**Small tracked bomb disposal robot: product brief**

**Who needs it and why**
- Police and army disposal teams who must look at, pick up and carry off suspect objects from a safe distance.
- Two people unload it from a van. It then works in buildings, coaches, trains and streets.

**What it is**
- A remote-controlled tracked robot with an arm, a gripper and a raised camera.

**Getting there**
- At most 540 mm wide in full trim. Crews can narrow it by hand to under 450 mm, with the arm stowed.
- Running gear no longer than 700 mm when stowed.
- Mass 27.5 kg.
- At least 6 km/h on hard ground.
- Climbs stairs of 35 degrees unladen.
- At least 45 mm under the body in every trim.

**Handling**
- Reach at least 1.2 m from the arm's base.
- Lifts 2.5 kg at full reach and 5 kg within 0.7 m.
- Grips objects up to 180 mm wide.
- The operator sees ahead, behind, the grip and the whole scene.

**Duty and environment**
- Two hours' work at 80 W average, from a 33 V battery that is changed on site.
- IP65: rain, dust, hosing down.

**Safety**
- A lost radio link stops all drives, even with one fault in the stop circuit.
- The arm holds its load without power.

**Business**
- 25 a year. A premium product: function comes before cost.
- Our maker is a precision machine shop with a small assembly bench. There is no money for moulds, dies or casting patterns.

The designer's answer:

**What the loads say**

Three cases size the robot: the arm stretched out level with 2.5 kg, the climb up 35 degree stairs, and the front being lifted over a step. I estimate 31.4 kg for the whole machine and work with that, although the brief asks for 27.5.

**Fast on floors, slow on stairs**

I first consider tracks alone. With a 22-tooth T20 pulley the pitch radius is 70 mm, and at 196 rpm the track runs at 5.2 km/h. That misses 6. Gearing up would take torque from the stairs. So I add four 190 mm wheels on the same axles: the same hub speed gives 7.0 km/h, and the wheels lift the tracks 10 mm clear. For stairs and narrow aisles they come off by hand, each held by one fluted M39 nut with two dowels for the torque.

Steps need something that reaches ahead, so a pair of flippers swings on the front axle. Outside the wheels they would have to come off before every wheel change. I put them inside, which leaves the front wheel cut off from its hub by the flipper's frame. The flipper's own belt solves this. Its root pulley is split: the hub drives the inner half, the belt's teeth bridge the 6 mm frame, and the outer half carries the wheel. One motor then moves a whole side.

Each side has a 200 W brushless gearmotor, 18:1, and a spur pair of 39 to 28 teeth. Stairs ask 31.4 × 9.81 × sin 35° × 0.070 / 2 = 6.2 N m a side, against 7 rated and 14 peak.

The flippers share one 17 mm shaft through both hollow front hubs. Lifting half the weight at 242.5 mm takes 37 N m. The drive gives 35 rated and 50 peak, so this is a short-time job. A fall onto the flippers would break the worm wheel's teeth before the motor gave way, so the wheel sits on a tolerance ring that slips at 24 N m. Behind it, gears of 3.38:1 make that 81 N m at the flippers; for the ring's scatter and friction I allow 104.

**Reaching out without falling over**

A single long forearm would be simpler than a sliding one. At full length the grip lies 967 mm from the elbow, and 5 kg there loads it with 47 N m before the forearm weighs anything. The elbow is rated at 50. With 210 mm of telescope pushed in, the load takes 37 N m and the forearm about 11: 48 in all, too close to call on an estimate. Telescope and wrist are set by hand and clamped, which saves two drives at the far end of the arm.

Stretched out, the grip stands 1.38 m from the shoulder. The load asks 2.5 × 9.81 × 1.38 = 34 N m, forearm and hand about 26 and the lower arm 5: 65 N m in all. The elbow's worm set, rated at 50, would fall short here. The shoulder gets a 323:1 planetary reducer of 18 N m and two case-hardened spur stages of 4.53:1, rated at 78 N m after losses. The reducer sees 65 / 4.53 = 14 N m before losses. Its pinion has bearings of its own, so gear forces stay off the reducer's shaft. At the 100 N m peak the output shaft's 21 mm hexagon sees about 58 MPa.

The elbow has a module 2 worm with a 30-tooth bronze wheel, in line with the arm tube. A worm can creep under vibration and the shoulder's gears can be driven back, so both motors have power-off brakes.

Plain swinging fingers would meet a wide object at an angle and squeeze it out. I use parallelogram links of 105 mm, so the jaws stay parallel up to 200 mm. One worm turns both fingers. Their 20 N m gives 10 / 0.105 = 95 N a jaw, and 5 kg then needs a friction of only 0.26 from the rubber pads.

The raised camera has its own folding boom beside the arm, so it doesn't swing with the load. Pan and tilt have 1.2 N m each; the camera asks about 0.3. A slip ring carries the wiring across the pan axis.

**Made by cutting**

At 25 a year, with no tooling, nearly everything structural is milled or turned aluminium. The hull is one milled 6061 piece, 248 × 516 × 76 mm with 6 mm walls, which pockets along the sides thin to 2.5 mm. A welded box would warp and still need its bearing seats machined. The price is a lot of chips, and inside corners of cutter radius. Flipper frames, links, jaws and the arm root are 7075. Turned pods and bezels screw together. Arm tubes are drawn stock, turned true where they enter a seal.

Loaded gears are hobbed from steel and hardened, with room for the hob to run out; the slow stages of shoulder and flippers are case-hardened. Throated worm wheels need a hob made to their worm, so I buy them. Nose and battery case are nylon powder prints, which need no tool for their rounded shapes. Flat lids are laser cut and gaskets are cut from sheet. Belts, tyres, motors, bearings, cameras and radio are bought.

**Wires, water and the stop**

Arm and head plug into sealed M12 sockets on the deck. The arm's cable runs outside along the lower arm under ties, with a loop at the elbow that feeds the telescope. The lid's 2.5 mm cord is squeezed 22 %. Screws that pass a clearance hole into a sealed room have O-rings under their heads, and a membrane vent lets the hull breathe when rain cools it.

Motor power passes a relay and then transistors. A watchdog holds the first, the radio's own link line the second. Either one opens the circuit.

**Putting it together**

Electronics, flipper gearbox and traction units go into the open hull, then the lid closes it. Shoulder box, arm, boom and head follow as bench-built units, then pulleys, tracks, flippers, wheels and battery. The rear axle slides 8 mm forward, which gives an endless track 16 mm of slack; a jack screw then tightens it. With the wheel off, a key reaches the axle's clamp screws through hub and pulley.

**Check against the brief**

- Width: met with the jaws closed, 2 × (187.5 + 8.5 + 70) = 532 mm; wide open, the jaws stand out past the right wheels. Tyres of 74 mm would fill all 540, and any bulge would break the limit. With 70 mm each side has 4 mm to spare; tyre bulge under load is to be tested against that.
- Narrowed: met, 403 mm over the running gear and about 425 out to the loop of the arm's cable, with the jaws closed and the head facing forward.
- Length: met, 633 mm with the rear axle right back.
- Mass: missed. The estimate is 31.4 kg; the milled hull and the wheel set are where I would save first. 3.9 kg must come off, plus what the brakes for gripper and flippers add. I estimate the hull at 3.0 kg and the four wheels at 2.7, so they can't give all that: may wheels and battery be carried separately? With 2.3 kg for the battery, that leaves 31.4 − 2.7 − 2.3 = 26.4 kg and the new brakes, to be weighed.
- Speed: met by gearing on wheels, 7.0 km/h. On tracks it is 5.2.
- Stairs: the torque is there; grip and balance are to be tested.
- Ground clearance: met, 48 mm at the screw heads under the hull on tracks, which leaves 3 mm for worn cleats. Close beside the tracks, round flanges on the two front hubs would leave only 42 mm. So each flange has a flat 36 mm below the axle, 85 − 36 = 49 mm, and another above it, so that it can't be fitted upside down.
- Reach: met, 1.38 m.
- 2.5 kg at full reach: the drives carry it, but the robot stands only with the flippers laid forward on the ground; that and the hand clamps are to be tested. Folded, I estimate that the robot tips above 1.3 kg. A label on the console tells the operator. The controller also refuses to combine a long reach with raised flippers, counting telescope and wrist as set for the longest reach; the limit has to be worked out.
- 5 kg within 0.7 m: the shoulder suffices, but the elbow isn't shown to: its 48 of 50 N m rests on my estimate of the forearm. Forearm and hand must be weighed and the sum redone before release; above 50, they must get lighter or the elbow's worm set bigger. The hand-clamped wrist must hold 5 × 9.81 × 0.342 = 17 N m from the load alone; it is to be tested, and so is the balance with the flippers folded.
- Grip width: met, 200 mm.
- Views: met, with cameras at bow, stern and gripper, and the zoom camera on the boom.
- Two hours: 33 × 7.6 / 80 = 3.1 h from a full battery, whose twenty cells hold 3.8 Ah each and work in pairs. With a fifth lost to wear and a fifth to cold, 33 × 7.6 × 0.8 × 0.8 / 80 = 2.0 h. Cells of 2.5 Ah have the same size and would save about 0.3 kg, but they give 33 × 5 / 80 = 2.06 h when new and warm, and a worn, cold pack would fall short. Both fifths are guesses and nothing is left over, so this is to be tested on a worn, cold pack.
- Battery change: met, four thumb screws and a folding handle.
- IP65: to be tested.
- Link loss: two channels in series, each to be tested alone.
- Holding without power: missed at the gripper, which has only its worm. Shoulder and elbow have brakes, and the rest has clamps; to be tested under vibration. A creeping worm could drop the load at the gripper, or let the flippers give way and the robot tip at full reach, so both these motors need power-off brakes too, and wires for them. The plug behind the gripper's motor must make room, and the one in the forearm needs more contacts. Behind the flippers' motor a brake like the elbow's takes 19 mm, close to the left traction motor's supply lead, which may have to move. The boom's friction foot must hold 67 N m at 5 g. With a stainless screw at 15 N m I estimate that it would hold 55 and could slip, so the screw is of class 8.8 and tightened to 22 N m: 55 × 22 / 15 = 81 N m, to be tested.
- Tooling: met, no moulds, dies or patterns of our own. Cost: not costed.

The model that follows doesn't have the brakes for gripper and flippers yet. We can't release it before they are in, the limit for raised flippers is worked out, the elbow is shown to carry its 5 kg and the mass is settled.

design.py (build123d, millimetres) builds the pieces and their assembly, and ends with product, the parts list, where each made piece names the folder of its shop programs. Its other words: bodies: what moves as one, the first standing still; joins: how the copies of a body hold; joints: a tree, each at 0 in the pose drawn; stops: copies that meet at the end of a range; loops: pins that close a linkage; couples: gears, screws, belts and cables; rolls: how it runs on the floor; order: each copy with the way it comes from, and how far; show: about six seconds of the product at work; along: threaded on before the wire is fixed; yearly: how many are made in a year; spec: the ratings, loads, sizes and flows of such a product; drives: what moves each axis; tools: tool points with their payload; harnesses: wires and cables with their ends, holds and runs, cut to length. Part 1 of 6:

FILE: design.py
"""Small tracked bomb disposal robot: hull, tracks, flippers, wheels, two-axis arm with gripper, and camera boom."""

import math
from collections import defaultdict
from contextlib import contextmanager
from functools import cache

from build123d import *


X, Y, Z = Vector(1, 0, 0), Vector(0, 1, 0), Vector(0, 0, 1)  # x: the robot's left; y: its tail
SIDES = {"left": 1, "right": -1}
BOTH = (1, -1)
CUT = Mode.SUBTRACT


def corners(a, b):
    return [(i * a, j * b) for i in BOTH for j in BOTH]


def polar(radius, degrees):
    return radius * math.cos(math.radians(degrees)), radius * math.sin(math.radians(degrees))


def ring_of(count, diameter, start=0):
    return [polar(diameter / 2, start + 360 * k / count) for k in range(count)]


# ---------------------------------------------------------------- pose, degrees
FLIPPER_RISE = 34  # above level, folded back
ARM_LEAN = 32  # behind upright
FOREARM_DIP = 27
GRIPPER_DIP = 16
FINGER_SPLAY = 12
BOOM_LEAN = 42
PAN, TILT = 46, 7

# ---------------------------------------------------------------- fits and standard sizes
LEAD_IN = 0.4
EDGE_BREAK = 0.3  # chamfer of the cut edges that a hand meets
RUN = 0.05  # play of running and clamped fits, on the diameter
GLUE = 0.15  # play of bonded seats
PRESS = 0.01  # interference of the bearing seats: k5 and M7
RETAINED = 0.02  # play of a journal that no anvil can back: it slides into its bearing and is bonded with retaining compound
PIN_HOLE = {2.5: 2.48, 4: 3.98, 5: 4.98, 6: 5.97}  # reamed for a pressed pin
PITCH = {2.5: 0.45, 3: 0.5, 4: 0.7, 5: 0.8, 6: 1.0, 8: 1.25, 10: 1.5}
CLEARANCE = {2.5: 2.9, 3: 3.4, 4: 4.5, 5: 5.5, 6: 6.6, 8: 9}
CAP_HEAD = {2.5: 4.5, 3: 5.5, 4: 7, 5: 8.5, 6: 10, 8: 13}
BEARINGS = {"6802": (15, 24, 5), "6803": (17, 26, 5), "6804": (20, 32, 7), "6805": (25, 37, 7), "6900": (10, 22, 6),
            "6904": (20, 37, 9), "6906": (30, 47, 9), "695": (5, 13, 4), "3002": (15, 32, 13), "7000": (10, 26, 8), "71800": (10, 19, 5)}
NEEDLES = {"HK1210": (12, 16, 10), "HK1512": (15, 21, 12), "HK1712": (17, 23, 12)}
CUP_PRESS, THRUST_WASHER, THRUST_PLAY = 0.02, 1, 0.2
PAIR_SPACER = 1  # between the inner rings of two bearings that one screw clamps; the land between their outer rings is thinner by RUN
SLIT, END_PLAY, SPIGOT, ELBOW_SPIGOT = 1.5, 0.3, 40, 28
THICK_WALL, THIN_WALL = 2.5, 2  # drawn tubes
PINION_KEYWAY, WHEEL_KEYWAY, ROOT_KEYWAY = (4, 7.8), (5, 10.8), (5, 16.3)  # DIN 6885: width, and reach from the axis
HUB_KEY_FLOOR, SHAFT_KEY_FLOOR = 11, 5.5
PINION_BORE = 12.03  # keyed and bonded on a 12 mm shaft
NEEDLE_SEAT, NEEDLE_WIDTH = NEEDLES["HK1712"][1] - CUP_PRESS, NEEDLES["HK1712"][2]
TRUED = 0.3  # turned off a drawn tube's diameter where it enters a bore
SHEET_GASKET, GASKET_GAP = 1, 0.8  # rubber under the flat covers, squeezed 20 %
GLAND_THREAD, GLAND_HEIGHT = 10, 15
O_RINGS = {"Camera": 16, "Bezel": 38, "Cartridge": 61.5, "Zoom": 80, "Elbow": 64, "Sleeve": 34.5, "Bracket": 33.5, "Socket": 31.5, "Wrist": 26.5, "Tilt": 14.5}  # bores
RING_CORD, RING_ROOM = 1.5, 2.3  # the room, on the diameter, squeezes the cord by 23 %
RING_GROOVE, RING_INSET = 2, 5  # a groove's width, and its place inside the mouth of a socket

# ---------------------------------------------------------------- hull; origin in the middle of the front axle
WHEEL_D, TYRE_WIDTH, WHEELBASE = 190, 70, 440
AXLE_HEIGHT = WHEEL_D / 2
HULL_X, HULL_WALL, OVERHANG = 124, 6, 38
BOW, STERN = -OVERHANG, WHEELBASE + OVERHANG
SKID, BELLY, FLOOR, PAD, RIM, DECK = -35, -30, -27, -25, 41, 44  # heights
BELLY_X = 92
RIB_Y = (5, 121, 238, 355, 435)
LID_EDGE = 4.5  # from the edge to the screws
LID_SCREWS = [(s * (HULL_X - LID_EDGE), y) for s in BOTH for y in RIB_Y] + [(s * 50, y) for s in BOTH for y in (BOW + LID_EDGE, STERN - LID_EDGE)]
CORD, GROOVE_WIDTH, GROOVE_DEPTH = 2.5, 3.3, 1.95  # lid seal, squeezed 22 %
NOSE_DEPTH, NOSE_RADIUS, CHEEK_X = 19, 54, 39
CAMERA_Z, EAR_X, EAR_Z = 12, 84, -2
NOSE_SCREWS = [(s * EAR_X + k * 14, EAR_Z) for s, k in corners(1, 1)]
EAR_FACE = 16  # floor of the oval recesses, ahead of the hull
VENT_AT, VENT_THREAD, VENT_PITCH, VENT_LENGTH = (-EAR_X, STERN, EAR_Z), 12, 1.5, 10  # the hull breathes through the tail's spare sound holes
BATTERY_Y, BATTERY_FLOOR, BATTERY_WALL = 384, -17, 2.5
BATTERY_SIZE, BATTERY_CORNER = (112, 144), 15.5  # narrow enough to rise between the folded arm and the folded boom
HATCH_SCREWS = [(x, BATTERY_Y + y) for x, y in corners(59, 75)]
DOCK_Y, GASKET, GASKET_SEAT = 326, 2, 1.3  # foam, squeezed 35 %
DOCK_SIZE, PLUG_SIZE = (42, 16), (24, 10)
BATTERY_KEY_Y = 40  # a tongue of the deck runs in a groove of the case, which so goes in one way only
HATCH, HATCH_CROWN, HATCH_TOP = 4, 16, 3  # its flange, and the height and wall of the crown over the cells
BAIL_WIRE, BAIL_SCREWS = 4, [(0, -12), (0, 12)]
DOCK_SCREWS = [(s * 16, DOCK_Y) for s in BOTH]
AERIALS = [(-69, 282), (40, 284)]  # the second stands behind the boom
ARM_SOCKET, HEAD_SOCKET, MAIN_SWITCH = (-18, 290), (106, 256), (96, 284)
TRAY_THICKNESS, STANDOFF = 2, 8
TRAY_SCREWS = [(x, 196 + y) for x, y in corners(24, 84)]
BOARD_THICKNESS = 1.6
BOARDS = {  # length, width, mounting holes
    "Power board": (124, 84, corners(57, 37)),
    "Control board": (72, 64, corners(32, 28)),
    "Traction board": (72, 64, corners(32, 28)),
    **{name: (76, 38, [(-34, 0), (34, 0)]) for name in ("Joint board", "Head board")},
}
TRAY_BOARDS = [("Power board", -42, 230, 0), ("Control board", 67, 252, 0), ("Traction board", 67, 132, 0), ("Traction board", -67, 132, 0),
               ("Joint board", 62, 192, 180)]  # name, x, y, turn
RADIO_AT, RADIO_SIZE = (-91, 366), (26, 84, 46)
RADIO_SCREWS = [(RADIO_AT[0] + 7, RADIO_AT[1] + s * 30) for s in BOTH]

# ---------------------------------------------------------------- traction; along the axle from the middle
SPUR_MODULE, HUB_TEETH, PINION_TEETH = 1.5, 39, 28
SPUR_X = (107, 117)
TRACTION_Z = 4
TRACTION_Y = math.sqrt((SPUR_MODULE * (HUB_TEETH + PINION_TEETH) / 2) ** 2 - TRACTION_Z ** 2)
BRACKET_X, BRACKET_THICKNESS = 98, 8
BRACKET_FEET = (-21, 21)
TRACTION_SCREWS = ring_of(4, 45, 45)
CARTRIDGE_PILOT, CARTRIDGE_RING, CARTRIDGE_FLANGE, CARTRIDGE_END = 64, 121.5, 128, 150
CARTRIDGE_SCREWS = corners(28, 24)
CARTRIDGE_FLAT = 36  # from the axle; a round flange would hang too low beside the track
HUB_BEARINGS = (119, 133)
HUB_KEY, HUB_KEY_X, ROOT_HUB, HUB_END = 12, 157.2, 163.5, 167
HUB_BUSH_X, HUB_BUSH_SEAT = (149, 164), 19
HUB_JOURNAL, HUB_NOSE = 30 + PRESS, 27.96
TRACK_X = (128, 162)
WEB_X = (151, 155.5)
PULLEY_PILOT, BOLT_CIRCLE = 44, 66
PULLEY_SCREWS = ring_of(6, BOLT_CIRCLE)
DOGS = ring_of(2, BOLT_CIRCLE, 90)
FLIPPER_TRACK_X, FRAME_X = (166, 192), (176, 182)
ROOT_WEB = 169
HALF_WIDTH = 9.5  # each half of a split pulley; the frame passes between the halves and the track's teeth join them
FRAME_RELIEF, FRAME_RELIEF_D = 1, 80  # outside that diameter the root pulley's halves stand back from the frame, which bends in a skid turn
FRONT_SEAT, REAR_SEAT = 187.5, 160.5  # the rear wheels stand further in: they have no flipper beside them
OUTER_BEARING, AXLE_END = 2.5, 7.5  # beyond a wheel seat
RIM_WEB, TYRE_START, BEAD_D, LIP_D, NUT_BRAKE = 3.5, 8.5, 128, 138, 5.5
WHEEL_THREAD, WHEEL_PILOT, WHEEL_RELIEF, WHEEL_SPIGOT = 39, 40, (4.5, 7), 12.5
WHEEL_BEARING_X, WHEEL_RECESS = (183.5, 196.5), 119
FRAME_HUB_X = HUB_END + THRUST_PLAY + THRUST_WASHER
T20, T10 = 20, 10  # pitches to ISO 17396; the flippers' belts are the finer, to bend round their tip pulleys
MAIN_PULLEY, ROOT_PULLEY, TIP_PULLEY = (T20, 22), (T10, 44), (T10, 22)  # pitch and teeth
TRACK_TEETH, FLIPPER_TEETH = 66, 82
BELT_FACES = {T20: (-1.43, 3.5), T10: (-0.92, 1.08)}  # inside and back, from the pitch line
BELT_TOOTH = {T20: (6, 5.8, 10.4), T10: (3.4, 3.5, 6)}  # depth from the pitch line, and the widths at the tip and at that line
PULLEY_GAP = {T20: (5.2, 7.4, 12.6, 2.2), T10: (3.4, 3.4, 7.5, 1.6)}  # depth, the widths at the floor and 1 above the rim, and the floor's radius
CLEAT_PITCH, CLEAT_FOOT, CLEAT_TIP, GUIDE_RIB, GUIDE_FLANGE = 20, 6, 4, 4, 2
ROOT_LAG = FLIPPER_RISE % (360 / ROOT_PULLEY[1])  # degrees from a gap of the root pulley to the flipper's middle line
FLIPPER_LENGTH, FLIPPER_HEX, TIP_SPOKES = 242.5, 15.1, 38  # with the track taut
TIP_HUB, TIP_WEB = 6.5, (7.5, 10.5)  # from the middle of the frame
FRAME_END, CARRIER_PAD, CARRIER_SCREWS, TIP_LUG = -25, (-64, -37), (-57, -44), (-82, -74)  # the track's tensioner, from the tip
CARRIER_WIDTH, CARRIER_TRAVEL, TIP_JACK_Z, LUG_Z = 18, 3, -5.5, -9.5
SLIDE_FLOOR, SLIDE_FACE, SLIDE_SIZE, SLIDE_BLANK = 120.5, 126, (66, 48), 83
SLIDE_TRAVEL = (-8, 3)  # right forward, the track has 16 mm of slack and passes over one guide rib at a time
AXLE_SCREWS, KEY_HOLE = corners(24, 19), 10  # with the wheel off, a key reaches them through hub and pulley
JACK_Y, JACK_X, JACK_SIZE, JACK_LENGTH = RIB_Y[3], 124.7, (10, 28, 8.5), 60  # ahead of the pulley, open to a spanner between the runs of the track
JACK_SCREWS = (-9, 9)

# ---------------------------------------------------------------- worm drives: module, worm's pitch diameter, wheel's teeth
SMALL_WORM, ELBOW_WORM, TILT_WORM = (1.25, 15, 30), (2, 20, 30), (1, 12, 28)
THROAT_RIM = 0.4  # modules by which a wheel's rim stands over its throat


def centres(drive):
    module, worm_d, teeth = drive
    return (worm_d + module * teeth) / 2


def lead_angle(drive):
    return math.degrees(math.atan(drive[0] / drive[1]))


WORM_SHAFTS = {SMALL_WORM: (10, 15, 20, 11.7, "71800"), ELBOW_WORM: (13, 20, 28, 14.6, "7000")}  # thread, shoulder and end from the middle; neck; bearings
WORM_JOURNAL, ADAPTER_LENGTH = 10 + PRESS, 12
WORM_FAR_JOURNAL = 10 - RETAINED  # its bearing lies in a blind seat
WORM_BEVEL = 2.5  # modules; both ends of a thread are chamfered past its root, so that it runs out without a feather edge
WORM_END, ELBOW_WORM_END = WORM_SHAFTS[SMALL_WORM][2], WORM_SHAFTS[ELBOW_WORM][2]
MOTOR_FACE = WORM_END + ADAPTER_LENGTH
ADAPTER_D, ADAPTER_RELIEF, TANG = 26, 17, 6  # the adapter bears on the outer ring alone, of either bearing
TANG_SLOT = 4.2  # the motor's tang of 4 floats in it, and so puts no side load on the bearings
ADAPTER_MIDDLE, ELBOW_ADAPTER = WORM_END + ADAPTER_LENGTH / 2, ELBOW_WORM_END + ADAPTER_LENGTH / 2
ADAPTER_SCREWS = ring_of(4, 18, 45)
SENSOR_OFFSET, SENSOR_SCREWS = 16.5, (-8, 8)

# ---------------------------------------------------------------- case-hardened spur stages: module, gear's teeth, pinion's teeth, pinion's profile shift
FLIPPER_FIRST, FLIPPER_FINAL = (1.25, 35, 20, 0), (1.5, 29, 15, 0.3)  # 3.38:1 behind the worm wheel, which so carries 11 N m of the flippers' 35
SHOULDER_FIRST, SHOULDER_FINAL = (1, 48, 22, 0), (1.5, 27, 13, 0.3)  # 4.53:1 behind the reducer's 18 N m


def spacing(stage):
    return stage[0] * (stage[1] + stage[2]) / 2


def gear_of(stage):
    return stage[0], stage[1], -stage[3]


def pinion_of(stage):
    return stage[0], stage[2], stage[3]


# ---------------------------------------------------------------- flipper gearbox, between the traction motors
CASE_LAYSHAFT_Y = spacing(FLIPPER_FINAL)
CASE_WHEEL_Y = CASE_LAYSHAFT_Y + spacing(FLIPPER_FIRST)
CASE_BORES = {0: 47, CASE_LAYSHAFT_Y: 47, CASE_WHEEL_Y: 43}
CASE_X, PLATE_X, PLATE_BOSS_X, CASE_FRONT, CASE_NECK = 14, 17.5, 29, -27, 17
CASE_FINAL_X, CASE_FIRST_X, CASE_WORM_X, CROSS_HUB_X, FLIPPER_FACE = (-12, 3), (3.5, 12), -2, -22, 10
PLATE_INSIDE = CASE_FIRST_X[1] + THRUST_PLAY
CASE_HEX, CASE_JOURNAL, CASE_BUSH, CROSS_BORE = 14, 11.97, (12, 14, 5), 17.03
CLUTCH_GROOVE, CLUTCH_BORE, CLUTCH_WIDTH = 20, 22, 12  # tolerance ring 20x22x12: the worm wheel slips on it when the robot drops on its flippers
CLUTCH_LAND, CLUTCH_HUB, CLUTCH_GRIP, CLUTCH_X = 21.8, 30, 0.03, sum(CASE_FINAL_X) / 2
CLUTCH_GROOVE_X = [CLUTCH_X - s * (CLUTCH_WIDTH + THRUST_PLAY) / 2 for s in BOTH]
FLIPPER_PINION_X = (CASE_FINAL_X[1], CASE_FIRST_X[1])
CROSS_KEY, CROSS_KEY_X = CASE_FINAL_X[1] - CROSS_HUB_X, (CASE_FINAL_X[1] + CROSS_HUB_X) / 2
CASE_SCREWS = [(-21, 18), (-21, -18), (CASE_LAYSHAFT_Y / 2, 20.7), (CASE_LAYSHAFT_Y / 2, -20.7), (94, 0)]
CASE_FEET = (-22, 93)

# ---------------------------------------------------------------- shoulder box; origin on the shoulder axis
SHOULDER_Y, BOX_HALF_HEIGHT = 72, 23
BOX_X, COVER_X, BOSS_X = 54, 62, 75
BOX_FRONT = [(-55, -23), (-55, -19), (-26, 13), (-12, 23)]
BOX_BACK, FOOT_BACK, FOOT_TOP = 172, 188, -18
FOOT_Y = (BOX_BACK + FOOT_BACK) / 2
BOX_FEET = [(s * 47, y) for s in BOTH for y in (-47, FOOT_Y)]
BOX_DOWELS = [(s * 34, FOOT_Y) for s in BOTH]
TRANSFER_TEETH, REDUCER_RATIO, REDUCER_LENGTH = 38, 323, 67
TRANSFER_FACE, TRANSFER_BORE, TRANSFER_LENGTH = 4, 5, 10
SHOULDER_JOURNAL, SHAFT_WAY, LAYSHAFT_HEX, REDUCER_HEX = 25 + PRESS, 20, 13.1, 10
COVER_RECESS, COVER_BEVEL, SHAFT_MAGNET = 6, 2, (6, 2.5)
LEAD_CHANNEL, LEAD_CHANNEL_Z, LEAD_BEND_Y = 4.4, 17.5, 30
LAYSHAFT_Z = -4
LAYSHAFT = (math.sqrt(spacing(SHOULDER_FINAL) ** 2 - LAYSHAFT_Z ** 2), LAYSHAFT_Z)
REDUCER_Y = LAYSHAFT[0] + math.sqrt(spacing(SHOULDER_FIRST) ** 2 - LAYSHAFT_Z ** 2)
SHOULDER_MOTOR_Y = REDUCER_Y + TRANSFER_TEETH
FINAL_X, FIRST_X, BULKHEAD_X, MOTOR_PLATE = (-53.5, -21.5), (37, 53), (22, 36), 4
FINAL_FLOOR = FINAL_X[1] + THRUST_WASHER + THRUST_PLAY
KEEL_D, KEEL_X, KEEL_WELL = 55, 33, 9  # round the layshaft's gear; it lies in a well of the deck
REDUCER_SCREWS = ring_of(4, 35, 45)
PLATE_SCREWS = ring_of(4, 26, 45)
COVER_SCREWS = {s: [(-30, -6), (83.5, -18.5), (BOX_BACK - 8, 15), (BOX_BACK - 8, -15), *upper] for s, upper in ((1, [(122, 17)]), (-1, [(32, 17), (83.5, 18.5)]))}
COVER_DOWELS = [(-30, -16), (BOX_BACK - 8, 0)]  # they carry the gears' thrust
MAST_SCREWS, MAST_SCREW_X = [polar(16, a) for a in (90, 135, 225, 270)], 64  # under the friction washer: they tie the boom's boss straight to the box
BAY_X, BAY_Y, BAY_FLOOR, BAY_LID = 41, (119, 165), -19, 2
BAY_MIDDLE = sum(BAY_Y) / 2
BAY_SCREWS = [(x, BAY_MIDDLE + y) for x, y in corners(46, 16)]
BOX_GLANDS = {"Arm gland": (-28, 8), "Gland": (24, 8)}
SLOPE_SCREWS = [(s * 25, t) for s in BOTH for t in (10, 35)]  # across, and up the slope: they blank an accessory mount
SPACER = 3
CLIP_HEIGHT, SADDLE_HEIGHT = 5, 8.5

# ---------------------------------------------------------------- arm; along each tube from its joint
ARM_X, ARM_LENGTH, ROOT_WIDTH, SHOULDER_HEX = -96, 415, 40, 21
SLEEVE_SPAN, UPPER_TUBE_START, CABLE_COLLAR_AT, MOTOR_WAY = (60, 195), 145, 238, 226
DRUM_D, DRUM_X, DRUM_NECK, DRUM_BORE = 83, (-26, 17), -42, 66.8
ELBOW_COVER_X, ELBOW_RING_X, WHEEL_ROOM_X, GREASE_PLUG = (15.5, 19), 13.3, -11.5, (-9, 19)
SENSOR_FLOOR, ELBOW_HEX, ELBOW_FACE = 14.5, 19, 14
ELBOW_COVER_SCREWS = [polar(36.6, a) for a in (60, 120, 180, 240, 300)]
SENSOR_CAP_D, SENSOR_ROOM, SENSOR_CAP_SCREWS = 65, 50, ring_of(3, 57)
FOREARM_OFFSET, FOREARM_PAD = -51, 21
FOREARM_SCREWS, FOREARM_DOWELS = corners(15.5, 12), ring_of(2, 35)  # the dowels carry the elbow's torque
DOWEL_SLOT = (6, 5)  # the second dowel enters a radial slot, which takes torque but leaves their distance free
OUTER_TUBE_SPAN, INNER_TUBE_SPAN, WRIST_TUBE_SPAN = (22, 152), (90, 436), (398, 553)
FOREARM_LENGTH, STROKE, KEY_DEPTH = 625, 210, 1.3
BUSH_FLANGE = 1.5
ARM_BORES, FOREARM_BORES = (40, 35), (38, 32)  # the tubes that each collar joins
COLLAR_LENGTH, COLLAR_WALL, LUG, CROSS_SLIT_X = 34, 4.5, 7, 5
KEY_AT = OUTER_TUBE_SPAN[1] + COLLAR_LENGTH / 4
WRIST_JOURNAL, PIVOT_SEAM, WRIST_PORT_AT = (42, 80), 29, 487
GRIPPER_DROP, GRIPPER_AT, TUBE_SCREW_AT, TUBE_SOCKET = 36, 202, 58, 28
WRIST_LEVER = (52, 25)
BRIDGE_Z, PASSAGE_Z, CAMERA_GLAND_X = 24, 33, 38
MOTOR_TUBE_D, MOTOR_TUBE_SPAN = 34, (42, GRIPPER_AT - MOTOR_FACE)
LINK_LENGTH, LINK_THICKNESS, LINK_GAP = 105, 4, 11.6
IDLER_OFFSET = (22, -14)  # the outer link's pivot, from the inner one
DRIVE_PIN, JAW_FACE, PAD_THICKNESS, PAD_LENGTH, JAW_TIP = 13, -26.2, 2, 13, (9, 52)
JAW_VEE = [(JAW_FACE, JAW_TIP[0]), (JAW_FACE + 5, 23), (JAW_FACE, 37), (JAW_FACE, JAW_TIP[1])]  # a vee for pipes behind the flat tip
FINGER_FACE, FINGER_HUB, POCKET_FLOOR = 8.6, 32, 12
DRIVE_PIN_ANGLE = 9  # three quarters of a tooth, so that one wheel serves both sides of the worm
JAW_OPENING, JAW_HEIGHT, JAW_THICKNESS = 200, 24, LINK_GAP - 0.2
GRIP_CAMERA_RISE, GRIP_CAMERA_AT, GRIP_CAMERA_LENGTH, CLAMP_AT, CLAMP_WIDTH = 46, 92, 48, 117, 14

# ---------------------------------------------------------------- boom and head; heights from the knuckle
BOOM_X, BOOM_LENGTH, BOOM_FOOT_WIDTH = 94, 376, 34
BOOM_TUBE_SPAN = (50, 345)
BOOM_SOCKET = (-71, -26)
BOOM_PINCH = (26, -56)
KNUCKLE_EYE, KNUCKLE_TONGUE, KNUCKLE_D, STOP_DEPTH = 17, 13, 36, 3.5
LINING, KEYED_WASHER, HEAVY_WASHER, SPIGOT_FLATS = 1, 4, 4, 11
BOOM_FOLD, FOOT_STOP, KNUCKLE_STOP = 80, 15, 12  # degrees back from upright, and the radii of the stop pins
FOOT_PIN, KNUCKLE_PIN = 6, 5
BLOCK_Z, BLOCK_SIZE, BLOCK_GLAND_Z = (22, 70), 48, 33
SPINDLE_FOOT, SPINDLE_D, SPINDLE_RING_Z = 42, 34, 66.5
SPINDLE_SCREW_Z, SPINDLE_SCREW_SIDES = (47, 60), (-X, Y)  # four screws draw the spindle's foot into a corner of its socket
SLIP_RING_D, SLIP_RING_Z, SLIP_ROTOR = 12.4, (88, 108), (6, 4)
DRIVER_REACH, DRIVER_ANGLE, DRIVER_TOP = 24, -55, 117.5  # the arm that turns the slip ring's rotor
GEAR_COVER_Z, BASE_Z, HEAD_TOP, HEAD_HALF_DEPTH = 72, (90, 127), 295, 36
UPRIGHT_X, UPRIGHT_FLOOR, UPRIGHT_SILL, SIDE_COVER = (-74, -34), -38, 95, 3
BASE_END = 27
PAN_TEETH, PAN_PINION_TEETH, PAN_GEAR_Z = 62, 40, (80, 85)  # module 1
PAN_MOTOR_X = -(PAN_TEETH + PAN_PINION_TEETH) / 2
PAN_BEARINGS, PAN_SHELF = (90, 101), 108
PAN_RANGE, PAN_PIN = 175, 2.5  # each way; there a pin under the head meets one in the block
PAN_STOP = PAN_PIN / 2 / math.sin(math.radians(180 - PAN_RANGE) / 2)
TILT_Z, TILT_WORM_X, TILT_BRACKET_Z = 255, -58, (234, 240)
STEADY_SPAN, TILT_SENSOR_TURN = (12, 21), -45  # the worm's bearings, from its middle
TILT_THREAD, TILT_FACE, TILT_FLAT = 7, 6, 6
TILT_BEARINGS = (-50.5, -43.5)
HEAD_MOTOR_SCREWS = (-8.5, 8.5)
TILT_BRACKET_SCREWS = (-6, 6)
SIDE_COVER_SCREWS = [(s * y, z) for s in BOTH for y, z in ((31.5, 108), (31.5, 154), (31.5, 251))] + [(0, HEAD_TOP - 4.5)]
BASE_SCREWS = [(-21, 101), (21, 101), (21, 119)]
BASE_CABLE_HOLE = (-19, 115)
UPRIGHT_MOUNT = [(-31.5, 154), (-31.5, 164)]  # two small screws blank an accessory mount
FACE_SCREW_Z, UPRIGHT_SCREW_X, BASE_SCREW_ANGLE, BLOCK_SCREW = 97, -42, -55, (15, 28)  # the small screws on the front of head and pan block
BASE_LID_SCREWS = [(-29, 30), (-29, -30), (BASE_END + 31.5, 0)]
GEAR_COVER_SCREWS = [(-68, 24), (-68, -24), (-29, 30), (-29, -30)]
HEAD_BOARD_AT = (-13, 198)
ZOOM_X, ZOOM_D, ZOOM_SPAN, ZOOM_FLAT = 11, 86, (-26, 80), 40
TILT_SCREWS = [(s * 14.2, 0) for s in BOTH]
ZOOM_SCREWS, ZOOM_BACK = corners(14, 14), 3
ZOOM_STANDOFF, ZOOM_CLIP_X = 28, 12  # the camera stands ahead of the tilt axis, so that its cable twists along that axis right across the barrel
LAMP_ANGLE, LAMP_RADIUS, LAMP_AT, LAMP_LENGTH, LAMP_POST = 35, 74, 48, 37, 10
LAMP_FLAT, LAMP_NUT = 21, 4  # a lamp is aimed, and then locked by a nut on its flat
POD_D, POD_THREAD, ZOOM_THREAD = 44, 40, 82
MODULE_SEAT, GLASS_AT = -2, 11.5  # from a pod's shoulder


# ================================================================ features; each works on the part or sketch being built

def spot(at, z_dir=Z, x_dir=None):
    """A place from its origin and the ways its z and x point."""
    z_dir = Vector(z_dir)
    return Plane(at, x_dir=x_dir if x_dir is not None else (Y if abs(z_dir.X) > 0.5 and abs(z_dir.Y) < 1e-9 else X if abs(z_dir.X) < 1e-9 else z_dir.cross(Z)), z_dir=z_dir).location


def at_x(x, points):
    return [(x, y, z) for y, z in points]


def at_y(y, points):
    return [(x, y, z) for x, z in points]


def at_z(z, points):
    return [(x, y, z) for x, y in points]


def span(x0, x1, y0, y1, radius=0, mode=Mode.ADD):
    """A rectangle from its edges."""
    with Locations(((x0 + x1) / 2, (y0 + y1) / 2)):
        if radius:
            RectangleRounded(abs(x1 - x0), abs(y1 - y0), radius, mode=mode)
        else:
            Rectangle(abs(x1 - x0), abs(y1 - y0), mode=mode)


def discs(points, diameter, mode=Mode.ADD):
    with Locations(*points):
        Circle(diameter / 2, mode=mode)


def outline(points, mode=Mode.ADD):
    area = sum(a[0] * b[1] - a[1] * b[0] for a, b in zip(points, [*points[1:], points[0]]))
    Polygon(*(points if area > 0 else points[::-1]), align=None, mode=mode)


def ease(sketch, radius, where=lambda corner: True):
    """Rounds the sharp corners of a sketch."""
    ways = defaultdict(list)
    for edge in sketch.edges():
        for end in (0, 1):
            ways[tuple(round(v, 3) + 0 for v in edge @ end)].append(edge % end)
    sharp = [Vector(p) for p, w in ways.items() if len(w) == 2 and abs(w[0].dot(w[1])) < 0.999]
    fillet([v for v in sketch.vertices() if where(v) and any((Vector(v) - p).length < 0.01 for p in sharp)], radius)


def block(x0, x1, y0, y1, z0, z1, radius=0, mode=Mode.ADD):
    with BuildSketch(Plane.XY.offset(min(z0, z1))) as plan:
        span(x0, x1, y0, y1, radius)
    extrude(plan.sketch, abs(z1 - z0), mode=mode)


def lathe(points):
    """The solid of a half section, given as (radius, z)."""
    return Solid.revolve(Face(Wire.make_polygon([(r, 0, z) for r, z in points])), 360, Axis.Z)


def boss(at, way, diameter, height, lead_in=0):
    r = diameter / 2
    tip = [(r, height - lead_in), (r - lead_in, height)] if lead_in else [(r, height)]
    add(spot(at, way) * lathe([(0, 0), (r, 0), *tip, (0, height)]))


def holes(points, into, steps):
    """Stepped holes: steps are (diameter, depth) from the mouth inward."""
    cutter = lathe([(0, 0), *((d / 2, depth) for d, depth in steps), (0, steps[-1][1])])
    add([spot(p, into) * cutter for p in points], mode=CUT)


def drill(points, into, diameter, depth):
    holes(points, into, [(diameter, 0), (diameter, depth)])


def seat(points, into, diameter, depth):
    """A bore with a lead-in."""
    holes(points, into, [(diameter + 2 * LEAD_IN, 0), (diameter, LEAD_IN), (diameter, depth)])


def needle_seat(at, into, code):
    _, outside, width = NEEDLES[code]
    seat([at], into, outside - CUP_PRESS, width)


def tap(points, into, size, depth):
    """A blind thread, with the core hole running on under it."""
    core = size - PITCH[size]
    holes(points, into, [(size, 0), (size, depth), (core, depth), (core, depth + 2 * PITCH[size])])


def countersink(points, into, size, depth):
    """For ISO 10642 heads."""
    mouth = 2.24 * size
    holes(points, into, [(mouth, 0), (CLEARANCE[size], (mouth - CLEARANCE[size]) / 2), (CLEARANCE[size], depth)])


def counterbore(points, into, size, sunk, depth):
    wide = CAP_HEAD[size] + 0.5
    holes(points, into, [(wide, 0), (wide, sunk), (CLEARANCE[size], sunk), (CLEARANCE[size], depth)])


def half_section(start, outside, inside=(), edge=LEAD_IN):
    """A turned piece from z = start: outside and inside are runs of (diameter, z where it ends). Proud corners are chamfered."""
    def stairs(runs):
        starts = [start, *(z for _, z in runs)]
        return [p for (d, z1), z0 in zip(runs, starts) for p in (Vector(d / 2, z0), Vector(d / 2, z1))]

    plain = stairs(outside) + stairs(inside or [(0, outside[-1][1])])[::-1]
    points = []
    for before, here, after in zip([plain[-1], *plain], plain, [*plain[1:], plain[0]]):
        arrive, leave = here - before, after - here
        if edge and here.X > 0 and arrive.cross(leave).Z > 0 and min(arrive.length, leave.length) > 2.4 * edge:
            points += [here - arrive.normalized() * edge, here + leave.normalized() * edge]
        else:
            points.append(here)
    with BuildSketch(Plane.XZ) as half:
        outline([(p.X, p.Y) for p in points])
    return half.sketch


def turned(start, outside, inside=(), edge=LEAD_IN):
    revolve(half_section(start, outside, inside, edge), Axis.Z)


def flats(across, z0, z1):
    """Six flats on a shaft."""
    with BuildSketch(Plane.XY.offset(z0)) as waste:
        Circle(across)
        RegularPolygon(across / 2, 6, major_radius=False, mode=CUT)
    extrude(waste.sketch, z1 - z0, mode=CUT)


def hex_bore(plane, across, depth):
    with BuildSketch(plane) as bore:
        RegularPolygon(across / 2, 6, major_radius=False)
    extrude(bore.sketch, depth, mode=CUT)


def keyway(width, reach, z0, z1):
    block(0, reach, -width / 2, width / 2, z0, z1, mode=CUT)


def key_seat(width, length, z, floor):
    """DIN 6885 A with the tight fit P9, on the +x side of a shaft."""
    with BuildSketch(Plane.YZ.offset(floor)) as slot:
        with Locations((0, z)):
            SlotOverall(length + 0.2, width - 0.02, rotation=90)
    extrude(slot.sketch, width, mode=CUT)


def involute(module, teeth, shift, helix=0, backlash=0.1):
    """Teeth of 20 degrees: their base, root and tip radii, and a tooth's half angle by radius."""
    slant, rake = math.cos(math.radians(helix)), math.tan(math.radians(20))
    pressure, pitch_r = math.atan(rake / slant), module * teeth / slant / 2
    base = pitch_r * math.cos(pressure)

    def half_angle(r):
        roll = math.acos(min(base / r, 1))
        return math.degrees((math.pi / 2 + 2 * shift * rake) / teeth - backlash / pitch_r / 2 + math.tan(pressure) - pressure - math.tan(roll) + roll)

    return base, pitch_r + (shift - 1.25) * module, pitch_r + (shift + 1) * module, half_angle


def spur_teeth(module, teeth, shift, z0, z1):
    """The first tooth lies on +x."""
    base, root, tip, half_angle = involute(module, teeth, shift)
    low = max(base, root)
    radii, edges = (low, low + 0.4 * (tip - low), tip), []
    for k in range(teeth):
        middle, step = 360 * k / teeth, 360 / teeth
        for s in BOTH:
            edges.append(Edge.make_three_point_arc(*(polar(r, middle + s * half_angle(r)) for r in radii)))
            if low > root:
                edges.append(Edge.make_line(*(polar(r, middle + s * half_angle(low)) for r in (root, low))))
        edges.append(Edge.make_three_point_arc(*(polar(tip, middle + s * half_angle(tip)) for s in (-1, 0, 1))))
        edges.append(Edge.make_line(polar(root, middle + half_angle(low)), polar(root, middle + step - half_angle(low))))
    extrude(Pos(0, 0, z0) * Face(Wire.combine(edges)[0]), z1 - z0, dir=Z)


def throat(drive):
    """A worm wheel's outside diameter, and the radius of the hollow in its rim."""
    module, worm_d, teeth = drive
    return module * (teeth + 2 + 2 * THROAT_RIM), worm_d / 2 - module


def throat_shift(drive, z):
    """The profile shift with which a wheel's teeth follow the worm's round, at z from their middle."""
    module, worm_d, teeth = drive
    return (centres(drive) - math.sqrt((worm_d / 2 + module) ** 2 - z * z)) / module + 1 - teeth / 2 / math.cos(math.radians(lead_angle(drive)))


def wheel_teeth(drive, width, throated=True):
    """A worm wheel about z = 0, the first tooth on +x. If it is throated, rim and gaps wrap round the worm."""
    module, _, teeth = drive
    helix, (outside, hollow) = lead_angle(drive), throat(drive)

    def gap(z):
        _, root, _, half_angle = involute(module, teeth, throat_shift(drive, z) if throated else 0, helix)
        middle = 180 / teeth + math.degrees(2 * z * math.sin(math.radians(helix)) / (module * teeth))
        radii = [root + (outside / 2 + 0.3 - root) * k / 5 for k in range(6)]
        a, b = ([Vector(*polar(r, middle + s * (180 / teeth - half_angle(r))), z) for r in radii] for s in BOTH)
        return Wire([Edge.make_spline(a, parameters=list(range(6))), Edge.make_line(a[-1], b[-1]), Edge.make_spline(b[::-1], parameters=list(range(6))), Edge.make_line(b[0], a[0])])

    with BuildSketch(Plane.XZ) as half:
        span(0, outside / 2 if throated else involute(module, teeth, 0, helix)[2], -width / 2, width / 2)
        if throated:
            discs([(centres(drive), 0)], 2 * hollow, CUT)
    revolve(half.sketch, Axis.Z)
    cutter = Solid.make_loft([gap((width / 2 + 0.1) * k / 2) for k in range(-2, 3)])
    add([Rot(0, 0, 360 * k / teeth) * cutter for k in range(teeth)], mode=CUT)


def groove_tip(drive):
    """Width of a worm's groove at its root."""
    return round(drive[0] * (math.pi / 2 - 2.5 * math.tan(math.radians(20))) + 0.12, 2)


def worm_outline(drive, half_length):
    """The blank of a worm's thread, as (radius, z)."""
    module, worm_d, _ = drive
    tip, bevel = worm_d / 2 + module, WORM_BEVEL * module
    return [(tip - bevel, -half_length), (tip, bevel - half_length), (tip, half_length - bevel), (tip - bevel, half_length)]


def worm_groove(drive, half_length):
    """One right-hand start; the groove crosses +x at z = 0."""
    module, worm_d, _ = drive
    lead, root, top = math.pi * module, worm_d / 2 - 1.25 * module, worm_d / 2 + module + 0.2
    narrow = groove_tip(drive) / 2
    wide = narrow + (top - root) * math.tan(math.radians(20))
    form = Face(Wire.make_polygon([(root, 0, -narrow), (top, 0, -wide), (top, 0, wide), (root, 0, narrow)]))
    turn = Solid.sweep(form, Edge.make_helix(lead, lead, worm_d / 2), is_frenet=True)
    turns = math.ceil((half_length + wide) / lead)
    blank = lathe([(0, -half_length), *worm_outline(drive, half_length), (0, half_length)]).rotate(Axis.Z, 90)
    for k in range(-turns, turns):
        blank -= Pos(0, 0, k * lead) * turn
    add(blank)


def pitch_radius(pulley):
    return pulley[0] * pulley[1] / math.tau


def pulley_d(pulley):
    return round(2 * (pitch_radius(pulley) + BELT_FACES[pulley[0]][0]), 1)


def tooth_gaps(pulley, z0, z1):
    """The first gap lies on +x."""
    r, (depth, floor, mouth, radius) = pulley_d(pulley) / 2, PULLEY_GAP[pulley[0]]
    with BuildSketch() as gap:
        outline([(r - depth, -floor / 2), (r + 1, -mouth / 2), (r + 1, mouth / 2), (r - depth, floor / 2)])
        ease(gap, radius, lambda v: v.X < r)
    with BuildSketch(Plane.XY.offset(z0)) as gaps:
        with PolarLocations(0, pulley[1]):
            add(gap.sketch)
    extrude(gaps.sketch, z1 - z0, mode=CUT)


def tube(diameter, wall, length):
    with BuildPart() as part:
        with BuildSketch():
            Circle(diameter / 2)
            Circle(diameter / 2 - wall, mode=CUT)
        extrude(amount=length)
    return part.part


def trued_end(diameter, tip, into, length):
    """A tube's end at z = tip, with a lead-in for the O-ring that it enters."""
    r = (diameter - TRUED) / 2
    add(spot((0, 0, tip), into) * lathe([(r - 0.6, 0), (r + 1, 0), (r + 1, length), (r, length), (r, 1.6)]), mode=CUT)


def socket_groove(mouth, into, spigot):
    """For the O-ring round a spigot of that diameter."""
    drill([Vector(mouth) + into * (RING_INSET - RING_GROOVE / 2)], into, spigot + RING_ROOM, RING_GROOVE)


def ringed(bore, ring_z, end):
    """The runs of a spigot that carries an O-ring."""
    return [(bore - RUN, ring_z - RING_GROOVE / 2), (bore - RING_ROOM, ring_z + RING_GROOVE / 2), (bore - RUN, end)]


def length_of(ends):
    return ends[1] - ends[0]


# ================================================================ hull

@cache
def hull_room():
    """Plan of the room inside the hull, round the bosses of the lid screws."""
    inner = HULL_X - HULL_WALL
    with BuildSketch() as room:
        span(-inner, inner, BOW + HULL_WALL, STERN - HULL_WALL)
        discs(LID_SCREWS, 17, CUT)
        ease(room, 11)
    return room.sketch.face()


def seal_line(beside=0):
    return hull_room().outer_wire().offset_2d(HULL_WALL / 2 + beside)


def make_hull():
    with BuildPart() as hull:
        block(-HULL_X, HULL_X, BOW, STERN, SKID, RIM)
        block(-BELLY_X, BELLY_X, BOW, STERN, SKID, BELLY, mode=CUT)
        shelf = 25
        extrude(Pos(0, 0, shelf) * hull_room(), RIM - shelf, dir=Z, mode=CUT)
        with BuildSketch(Plane.XY.offset(PAD)) as lower:  # thicker walls behind the rear axles
            span(HULL_WALL - HULL_X, HULL_X - HULL_WALL, BOW + HULL_WALL, STERN - HULL_WALL)
            discs(LID_SCREWS, 17, CUT)
            for s in BOTH:
                span(s * 108, s * 140, WHEELBASE - 34, STERN + 20, 11, CUT)
            ease(lower, 11)
        extrude(amount=shelf - PAD, mode=CUT)
        with BuildSketch(Plane.XY.offset(FLOOR)) as floor:  # leaves a pad under the flipper gearbox
            add(lower.sketch_local)
            span(-CASE_X, CASE_X, BOW - 10, CASE_FEET[1] + 7, 6, CUT)
            ease(floor, 10.5)
        extrude(amount=PAD - FLOOR, mode=CUT)
        groove = Face(seal_line(GROOVE_WIDTH / 2)) - Face(seal_line(-GROOVE_WIDTH / 2))
        extrude(Pos(0, 0, RIM) * groove, GROOVE_DEPTH, dir=-Z, mode=CUT)
        tap(at_z(RIM, LID_SCREWS), -Z, 4, 6.5)
        bays = [(50, RIB_Y[1] - 6), (RIB_Y[1] + 6, RIB_Y[2] - 6), (RIB_Y[2] + 6, RIB_Y[3] - 6)]
        for s in BOTH:
            with BuildSketch(Plane.YZ.offset(s * HULL_X)):
                for y0, y1 in bays:
                    span(y0, y1, -24, 33, 9)
            extrude(amount=-s * 3.5, mode=CUT)
            with BuildSketch(Plane.YZ.offset(s * HULL_X)):  # guide of the rear axle, and the seat of its jack
                span(JACK_Y + 6, STERN + 10, -SLIDE_SIZE[1] / 2, SLIDE_SIZE[1] / 2, 9)
                span(JACK_Y - 10, JACK_Y + 10, -JACK_SIZE[1] / 2 - 0.2, JACK_SIZE[1] / 2 + 0.2)
            extrude(amount=s * (SLIDE_FLOOR - HULL_X), mode=CUT)
            block(s * 96, s * 118, 92, WHEELBASE + 24, SKID, BELLY, 9, CUT)
            seat([(s * HULL_X, 0, 0)], -s * X, CARTRIDGE_PILOT, HULL_X - SPUR_X[0] + 2)
            drill(at_x(s * HULL_X, CARTRIDGE_SCREWS), -s * X, 4, 12)
            tap([(s * SLIDE_FLOOR, WHEELBASE + y, z) for y, z in AXLE_SCREWS], -s * X, 5, 8.8)
            tap([(s * SLIDE_FLOOR, JACK_Y, z) for z in JACK_SCREWS], -s * X, 4, 6.6)
            drill([(s * (BRACKET_X + BRACKET_THICKNESS / 2), TRACTION_Y + y, SKID) for y in BRACKET_FEET], Z, CLEARANCE[4], FLOOR - SKID)
        countersink([(0, y, BELLY) for y in CASE_FEET], Z, 5, PAD - BELLY)
        countersink(at_z(BELLY, TRAY_SCREWS + RADIO_SCREWS + DOCK_SCREWS), Z, 3, FLOOR - BELLY)
        for y, into in ((BOW, Y), (STERN, -Y)):
            holes([(0, y, CAMERA_Z)], into, [(20, 0), (20, 1.2), (16, 1.2), (16, HULL_WALL)])  # M16 x 1 and an O-ring
            drill(at_y(y, NOSE_SCREWS), into, 3, HULL_WALL)
        drill([(s * EAR_X, BOW, EAR_Z) for s in BOTH], Y, 10, HULL_WALL)  # microphones
        drill([(EAR_X, STERN, EAR_Z)], -Y, 10, HULL_WALL)  # speaker
        drill([VENT_AT], -Y, VENT_THREAD, HULL_WALL)  # M12 x 1.5
    return hull.part


def battery_plan(beyond=0, mode=Mode.ADD):
    RectangleRounded(BATTERY_SIZE[0] + 2 * beyond, BATTERY_SIZE[1] + 2 * beyond, BATTERY_CORNER + beyond, mode=mode)


def make_deck_lid():
    feet = [(x, SHOULDER_Y + y) for x, y in BOX_FEET]
    keel = SHOULDER_Y + LAYSHAFT[0]
    with BuildPart() as lid:
        block(-HULL_X, HULL_X, BOW, STERN, RIM, DECK)
        with BuildSketch(Plane.XY.offset(RIM)):  # bosses and a beam under the arm
            discs([p for p in feet if p[1] < SHOULDER_Y], 15)
            span(-66, 66, feet[1][1] - 6.5, feet[1][1] + 6.5, 6)
        extrude(amount=-10.5)
        with BuildSketch(Plane.XY.offset(RIM)):
            discs(HATCH_SCREWS, 11)
            span(KEEL_X - 5, COVER_X + 5, keel - 30, keel + 30, 8.5)
        extrude(amount=-8)
        block(KEEL_X - 3, COVER_X + 3, keel - 28, keel + 28, DECK - KEEL_WELL, DECK, 6.5, CUT)
        with BuildSketch(Plane((0, BATTERY_Y, DECK))) as opening:
            battery_plan(0.5)
            discs([(BATTERY_SIZE[0] / 2 + 5.8, BATTERY_KEY_Y)], 16, CUT)
            ease(opening, 6.5)
        extrude(amount=RIM - DECK, mode=CUT)
        with BuildSketch(Plane((0, BATTERY_Y, DECK))):
            battery_plan(6.5)
        extrude(amount=-GASKET_SEAT, mode=CUT)
        drill(at_z(DECK, LID_SCREWS), -Z, CLEARANCE[4], DECK - RIM)
        tap(at_z(DECK, feet), -Z, 6, 8.5)
        seat([(x, SHOULDER_Y + y, DECK) for x, y in BOX_DOWELS], -Z, PIN_HOLE[6], 6)
        tap(at_z(DECK, HATCH_SCREWS), -Z, 4, 7.2)
        drill(at_z(DECK, AERIALS), -Z, 6.5, DECK - RIM)  # SMA bulkhead sockets, fitted from below
        drill(at_z(DECK, [ARM_SOCKET, HEAD_SOCKET, MAIN_SWITCH]), -Z, 12.2, DECK - RIM)  # M12 bushes, fitted from below
    return lid.part


def nose_profile(inset=0):
    """The cheeks seen from the side, with the hull's face at y = 0."""
    with BuildSketch() as side:
        discs([(NOSE_RADIUS - NOSE_DEPTH, 5)], 2 * (NOSE_RADIUS - inset))
        span(-30, 100, SKID + inset, DECK - inset, mode=Mode.INTERSECT)
        ease(side, 13 - inset)
    return side.sketch


def make_nose():
    """Two rounded cheeks and the camera's drum between them; the tail is the same piece."""
    with BuildPart() as cheek:
        extrude(Plane.YZ.offset(CHEEK_X) * nose_profile(), HULL_X - CHEEK_X, dir=X)
        fillet(cheek.faces().sort_by(Axis.X)[0].edges(), 12)
        fillet(cheek.faces().sort_by(Axis.X)[-1].edges(), 3)
    with BuildPart() as trunnion:
        extrude(Plane.YZ.offset(24) * nose_profile(2), 14, dir=X)
        fillet(trunnion.faces().filter_by(Axis.X).edges(), 3)
    with BuildPart() as nose:
        add([cheek.part, trunnion.part])
        mirror(about=Plane.YZ)
        extrude(Plane.YZ * nose_profile(6.5), CHEEK_X + 12, both=True)
        block(-150, 150, 0, 120, -60, 60, mode=CUT)
        with BuildSketch(Plane.XZ):  # the belly rises between the skids
            outline([(-BELLY_X - 4, SKID - 1), (BELLY_X + 4, SKID - 1), (BELLY_X - 12, BELLY), (12 - BELLY_X, BELLY)])
        extrude(amount=NOSE_DEPTH, mode=CUT)
        for s in BOTH:
            with BuildSketch(Plane.YZ.offset(s * (CHEEK_X + 11))):
                add(nose_profile(4.5))
                span(-30, 5, BELLY + 3, DECK, mode=Mode.INTERSECT)
            extrude(amount=s * (HULL_X - CHEEK_X - 15), mode=CUT)
        for point in at_y(0, NOSE_SCREWS):
            boss(point, -Y, 8, EAR_FACE)
        with BuildSketch(Plane.XZ.offset(EAR_FACE)):
            with Locations((EAR_X, EAR_Z), (-EAR_X, EAR_Z)):
                Ellipse(20, 12)
        extrude(amount=5, mode=CUT)
        drill([(s * EAR_X + x, -EAR_FACE, EAR_Z + z) for s in BOTH for x, z in [(0, 0), *ring_of(6, 8)]], Y, 2, 5)
        drill(at_y(-EAR_FACE, NOSE_SCREWS), Y, CLEARANCE[3], EAR_FACE)
        drill([(0, 0, CAMERA_Z)], -Y, POD_D + 1, NOSE_DEPTH)
    return nose.part


def make_battery_hatch():
    with BuildPart() as hatch:
        with BuildSketch():
            RectangleRounded(BATTERY_SIZE[0] + 16, BATTERY_SIZE[1] + 16, 5)
        extrude(amount=HATCH)
        for beyond, height, mode in ((0, HATCH_CROWN, Mode.ADD), (-BATTERY_WALL, HATCH_CROWN - HATCH_TOP, CUT)):
            with BuildSketch():
                battery_plan(beyond)
            extrude(amount=height, mode=mode)
        drill([(x, y - BATTERY_Y, HATCH) for x, y in HATCH_SCREWS], -Z, CLEARANCE[4], HATCH)
        countersink(at_z(HATCH_CROWN - HATCH_TOP, BAIL_SCREWS), Z, 3, HATCH_TOP)
    return hatch.part


def make_hatch_gasket():
    with BuildPart() as gasket:
        with BuildSketch():
            battery_plan(5.75)
            battery_plan(1.25, CUT)
        extrude(amount=GASKET)
    return gasket.part

def make_battery_case():
    dock, (length, width) = DOCK_Y - BATTERY_Y, DOCK_SIZE
    with BuildPart() as case:
        for wall, z, mode in ((0, BATTERY_FLOOR, Mode.ADD), (BATTERY_WALL, BATTERY_FLOOR + 2, CUT)):
            with BuildSketch(Plane.XY.offset(z)):
                battery_plan(-wall)
                discs([(BATTERY_SIZE[0] / 2 + 8, BATTERY_KEY_Y)], 22 + 2 * wall, CUT)
            extrude(amount=DECK - z, mode=mode)
        for point in at_z(BATTERY_FLOOR, corners(44, 58)):
            boss(point, -Z, 12, BATTERY_FLOOR - FLOOR, 1)
        block(-length / 2 - 4.5, length / 2 + 4.5, dock - width / 2 - 4.5, dock + width / 2 + 4.5, FLOOR + 0.5, BATTERY_FLOOR, 5)  # a funnel finds the dock before the plug does
        funnel = [Pos(0, dock, z) * Wire.make_rect(length + 2 * gap, width + 2 * gap) for z, gap in ((FLOOR + 0.5, 2.5), (FLOOR + 5, 0.25), (BATTERY_FLOOR, 0.25))]
        add(Solid.make_loft(funnel, ruled=True), mode=CUT)
        block(-10, 10, -BATTERY_SIZE[1] / 2, dock, FLOOR, BATTERY_FLOOR, mode=CUT)  # passes the dock's leads
        with BuildSketch(Plane((0, dock, BATTERY_FLOOR))):
            Rectangle(PLUG_SIZE[0] + 0.4, PLUG_SIZE[1] + 0.4)
        extrude(amount=2, mode=CUT)
    return case.part


def tray_standoffs():
    return [tuple((Pos(x, y) * Rot(0, 0, turn) * Pos(*hole)).position)[:2] for name, x, y, turn in TRAY_BOARDS for hole in BOARDS[name][2]]


def make_board_tray():
    with BuildPart() as tray:
        with BuildSketch():
            span(-107, 107, 92, 290, 6)
            span(-27, 27, 80, CASE_FEET[1] + 9, 4, CUT)
            for name, x, y, _ in TRAY_BOARDS:
                length, width, _ = BOARDS[name]
                with Locations((x, y)):
                    RectangleRounded(length - 22, width - 16, 6, mode=CUT)
            discs(tray_standoffs() + TRAY_SCREWS, 4.2, CUT)
        extrude(amount=TRAY_THICKNESS)
    return tray.part


def bare_board(name):
    length, width, mounts = BOARDS[name]
    with BuildPart() as board:
        with BuildSketch():
            Rectangle(length, width)
            discs(mounts, 3.2, CUT)
        extrude(amount=BOARD_THICKNESS)
    return board.part


def make_power_board():
    return bare_board("Power board")


def make_control_board():
    return bare_board("Control board")


def make_traction_board():
    return bare_board("Traction board")


def make_joint_board():
    return bare_board("Joint board")


def make_head_board():
    return bare_board("Head board")


# ================================================================ camera and lamp pods; z = 0 at the shoulder that the bezel meets

def pod_nose(thread):
    """A fine thread of pitch 1; its relief holds the O-ring."""
    return [(thread - 1.6, 2), (thread, 8)]


def make_drive_camera_base():
    with BuildPart() as base:
        turned(-10, [(16, -6), (14.4, -4), (POD_D, 0), *pod_nose(POD_THREAD)], [(11, MODULE_SEAT), (34.2, 8)])
    return base.part


def make_grip_camera_barrel():
    with BuildPart() as barrel:
        turned(-GRIP_CAMERA_LENGTH, [(42 - RUN, -6), (POD_D, 0), *pod_nose(POD_THREAD)], [(GLAND_THREAD, 6 - GRIP_CAMERA_LENGTH), (32, MODULE_SEAT), (34.2, 8)])
    return barrel.part


def make_lamp_pod():
    with BuildPart() as pod:
        turned(-LAMP_LENGTH, [(POD_D, 0), *pod_nose(POD_THREAD)], [(0, 3 - LAMP_LENGTH), (30, MODULE_SEAT), (34.2, 8)])
        block(LAMP_FLAT, POD_D, -POD_D, POD_D, -LAMP_LENGTH, 2 * LAMP_POST - LAMP_LENGTH, mode=CUT)
        drill([(POD_D / 2, 0, LAMP_POST - LAMP_LENGTH)], -X, 8, 10)  # M8 x 1
    return pod.part


def bezel(diameter, thread, glass, glass_front, aperture, length):
    with BuildPart() as ring:
        turned(0, [(diameter, length)], [(pod_nose(thread)[0][0] + RING_ROOM, 2), (thread, 7), (thread + 0.4, 9.5), (glass + 0.4, glass_front), (aperture, length)])
    return ring.part


def make_camera_bezel():
    return bezel(POD_D, POD_THREAD, 36, GLASS_AT + 2, 32, 15)


def make_lamp_bezel():
    return bezel(POD_D, POD_THREAD, 36, GLASS_AT + 2, 23, 15)


def make_zoom_bezel():
    return bezel(ZOOM_D + 2, ZOOM_THREAD, 78, 17, 72, 20)


# ================================================================ running gear; turned pieces have z along the axle, from the robot's middle

def make_motor_bracket():
    with BuildPart() as bracket:  # origin on the motor's face
        with BuildSketch() as face:
            span(-27, 27, FLOOR - TRACTION_Z, 24)
            ease(face, 10, lambda v: v.Y > 0)
        extrude(amount=BRACKET_THICKNESS)
        seat([(0, 0, 0)], Z, 32, BRACKET_THICKNESS)
        countersink(at_z(BRACKET_THICKNESS, TRACTION_SCREWS), -Z, 4, BRACKET_THICKNESS)
        tap([(x, FLOOR - TRACTION_Z, BRACKET_THICKNESS / 2) for x in BRACKET_FEET], Y, 4, 9.2)
    return bracket.part


def make_traction_pinion():
    with BuildPart() as pinion:
        spur_teeth(SPUR_MODULE, PINION_TEETH, 0, *SPUR_X)
        seat([(0, 0, SPUR_X[0])], Z, PINION_BORE, length_of(SPUR_X))
        keyway(*PINION_KEYWAY, *SPUR_X)
    return pinion.part


def make_front_hub():
    clip = HUB_BEARINGS[1] + 9
    with BuildPart() as hub:
        spur_teeth(SPUR_MODULE, HUB_TEETH, 0, *SPUR_X)
        turned(SPUR_X[1] - 1, [(35, HUB_BEARINGS[0]), (HUB_JOURNAL, clip), (28.6, clip + 1.6), (HUB_JOURNAL, WEB_X[0]), (HUB_NOSE, ROOT_HUB), (26.6, ROOT_HUB + 1.6), (HUB_NOSE, HUB_END)])
        drill([(0, 0, SPUR_X[0])], Z, 18, HUB_END - SPUR_X[0])
        seat([(0, 0, SPUR_X[0])], Z, NEEDLE_SEAT, NEEDLE_WIDTH)
        seat([(0, 0, HUB_END)], -Z, NEEDLE_SEAT, HUB_END - HUB_BUSH_X[1])
        seat([(0, 0, HUB_BUSH_X[1])], -Z, HUB_BUSH_SEAT, length_of(HUB_BUSH_X))
        key_seat(5, HUB_KEY, HUB_KEY_X, HUB_KEY_FLOOR)
    return hub.part
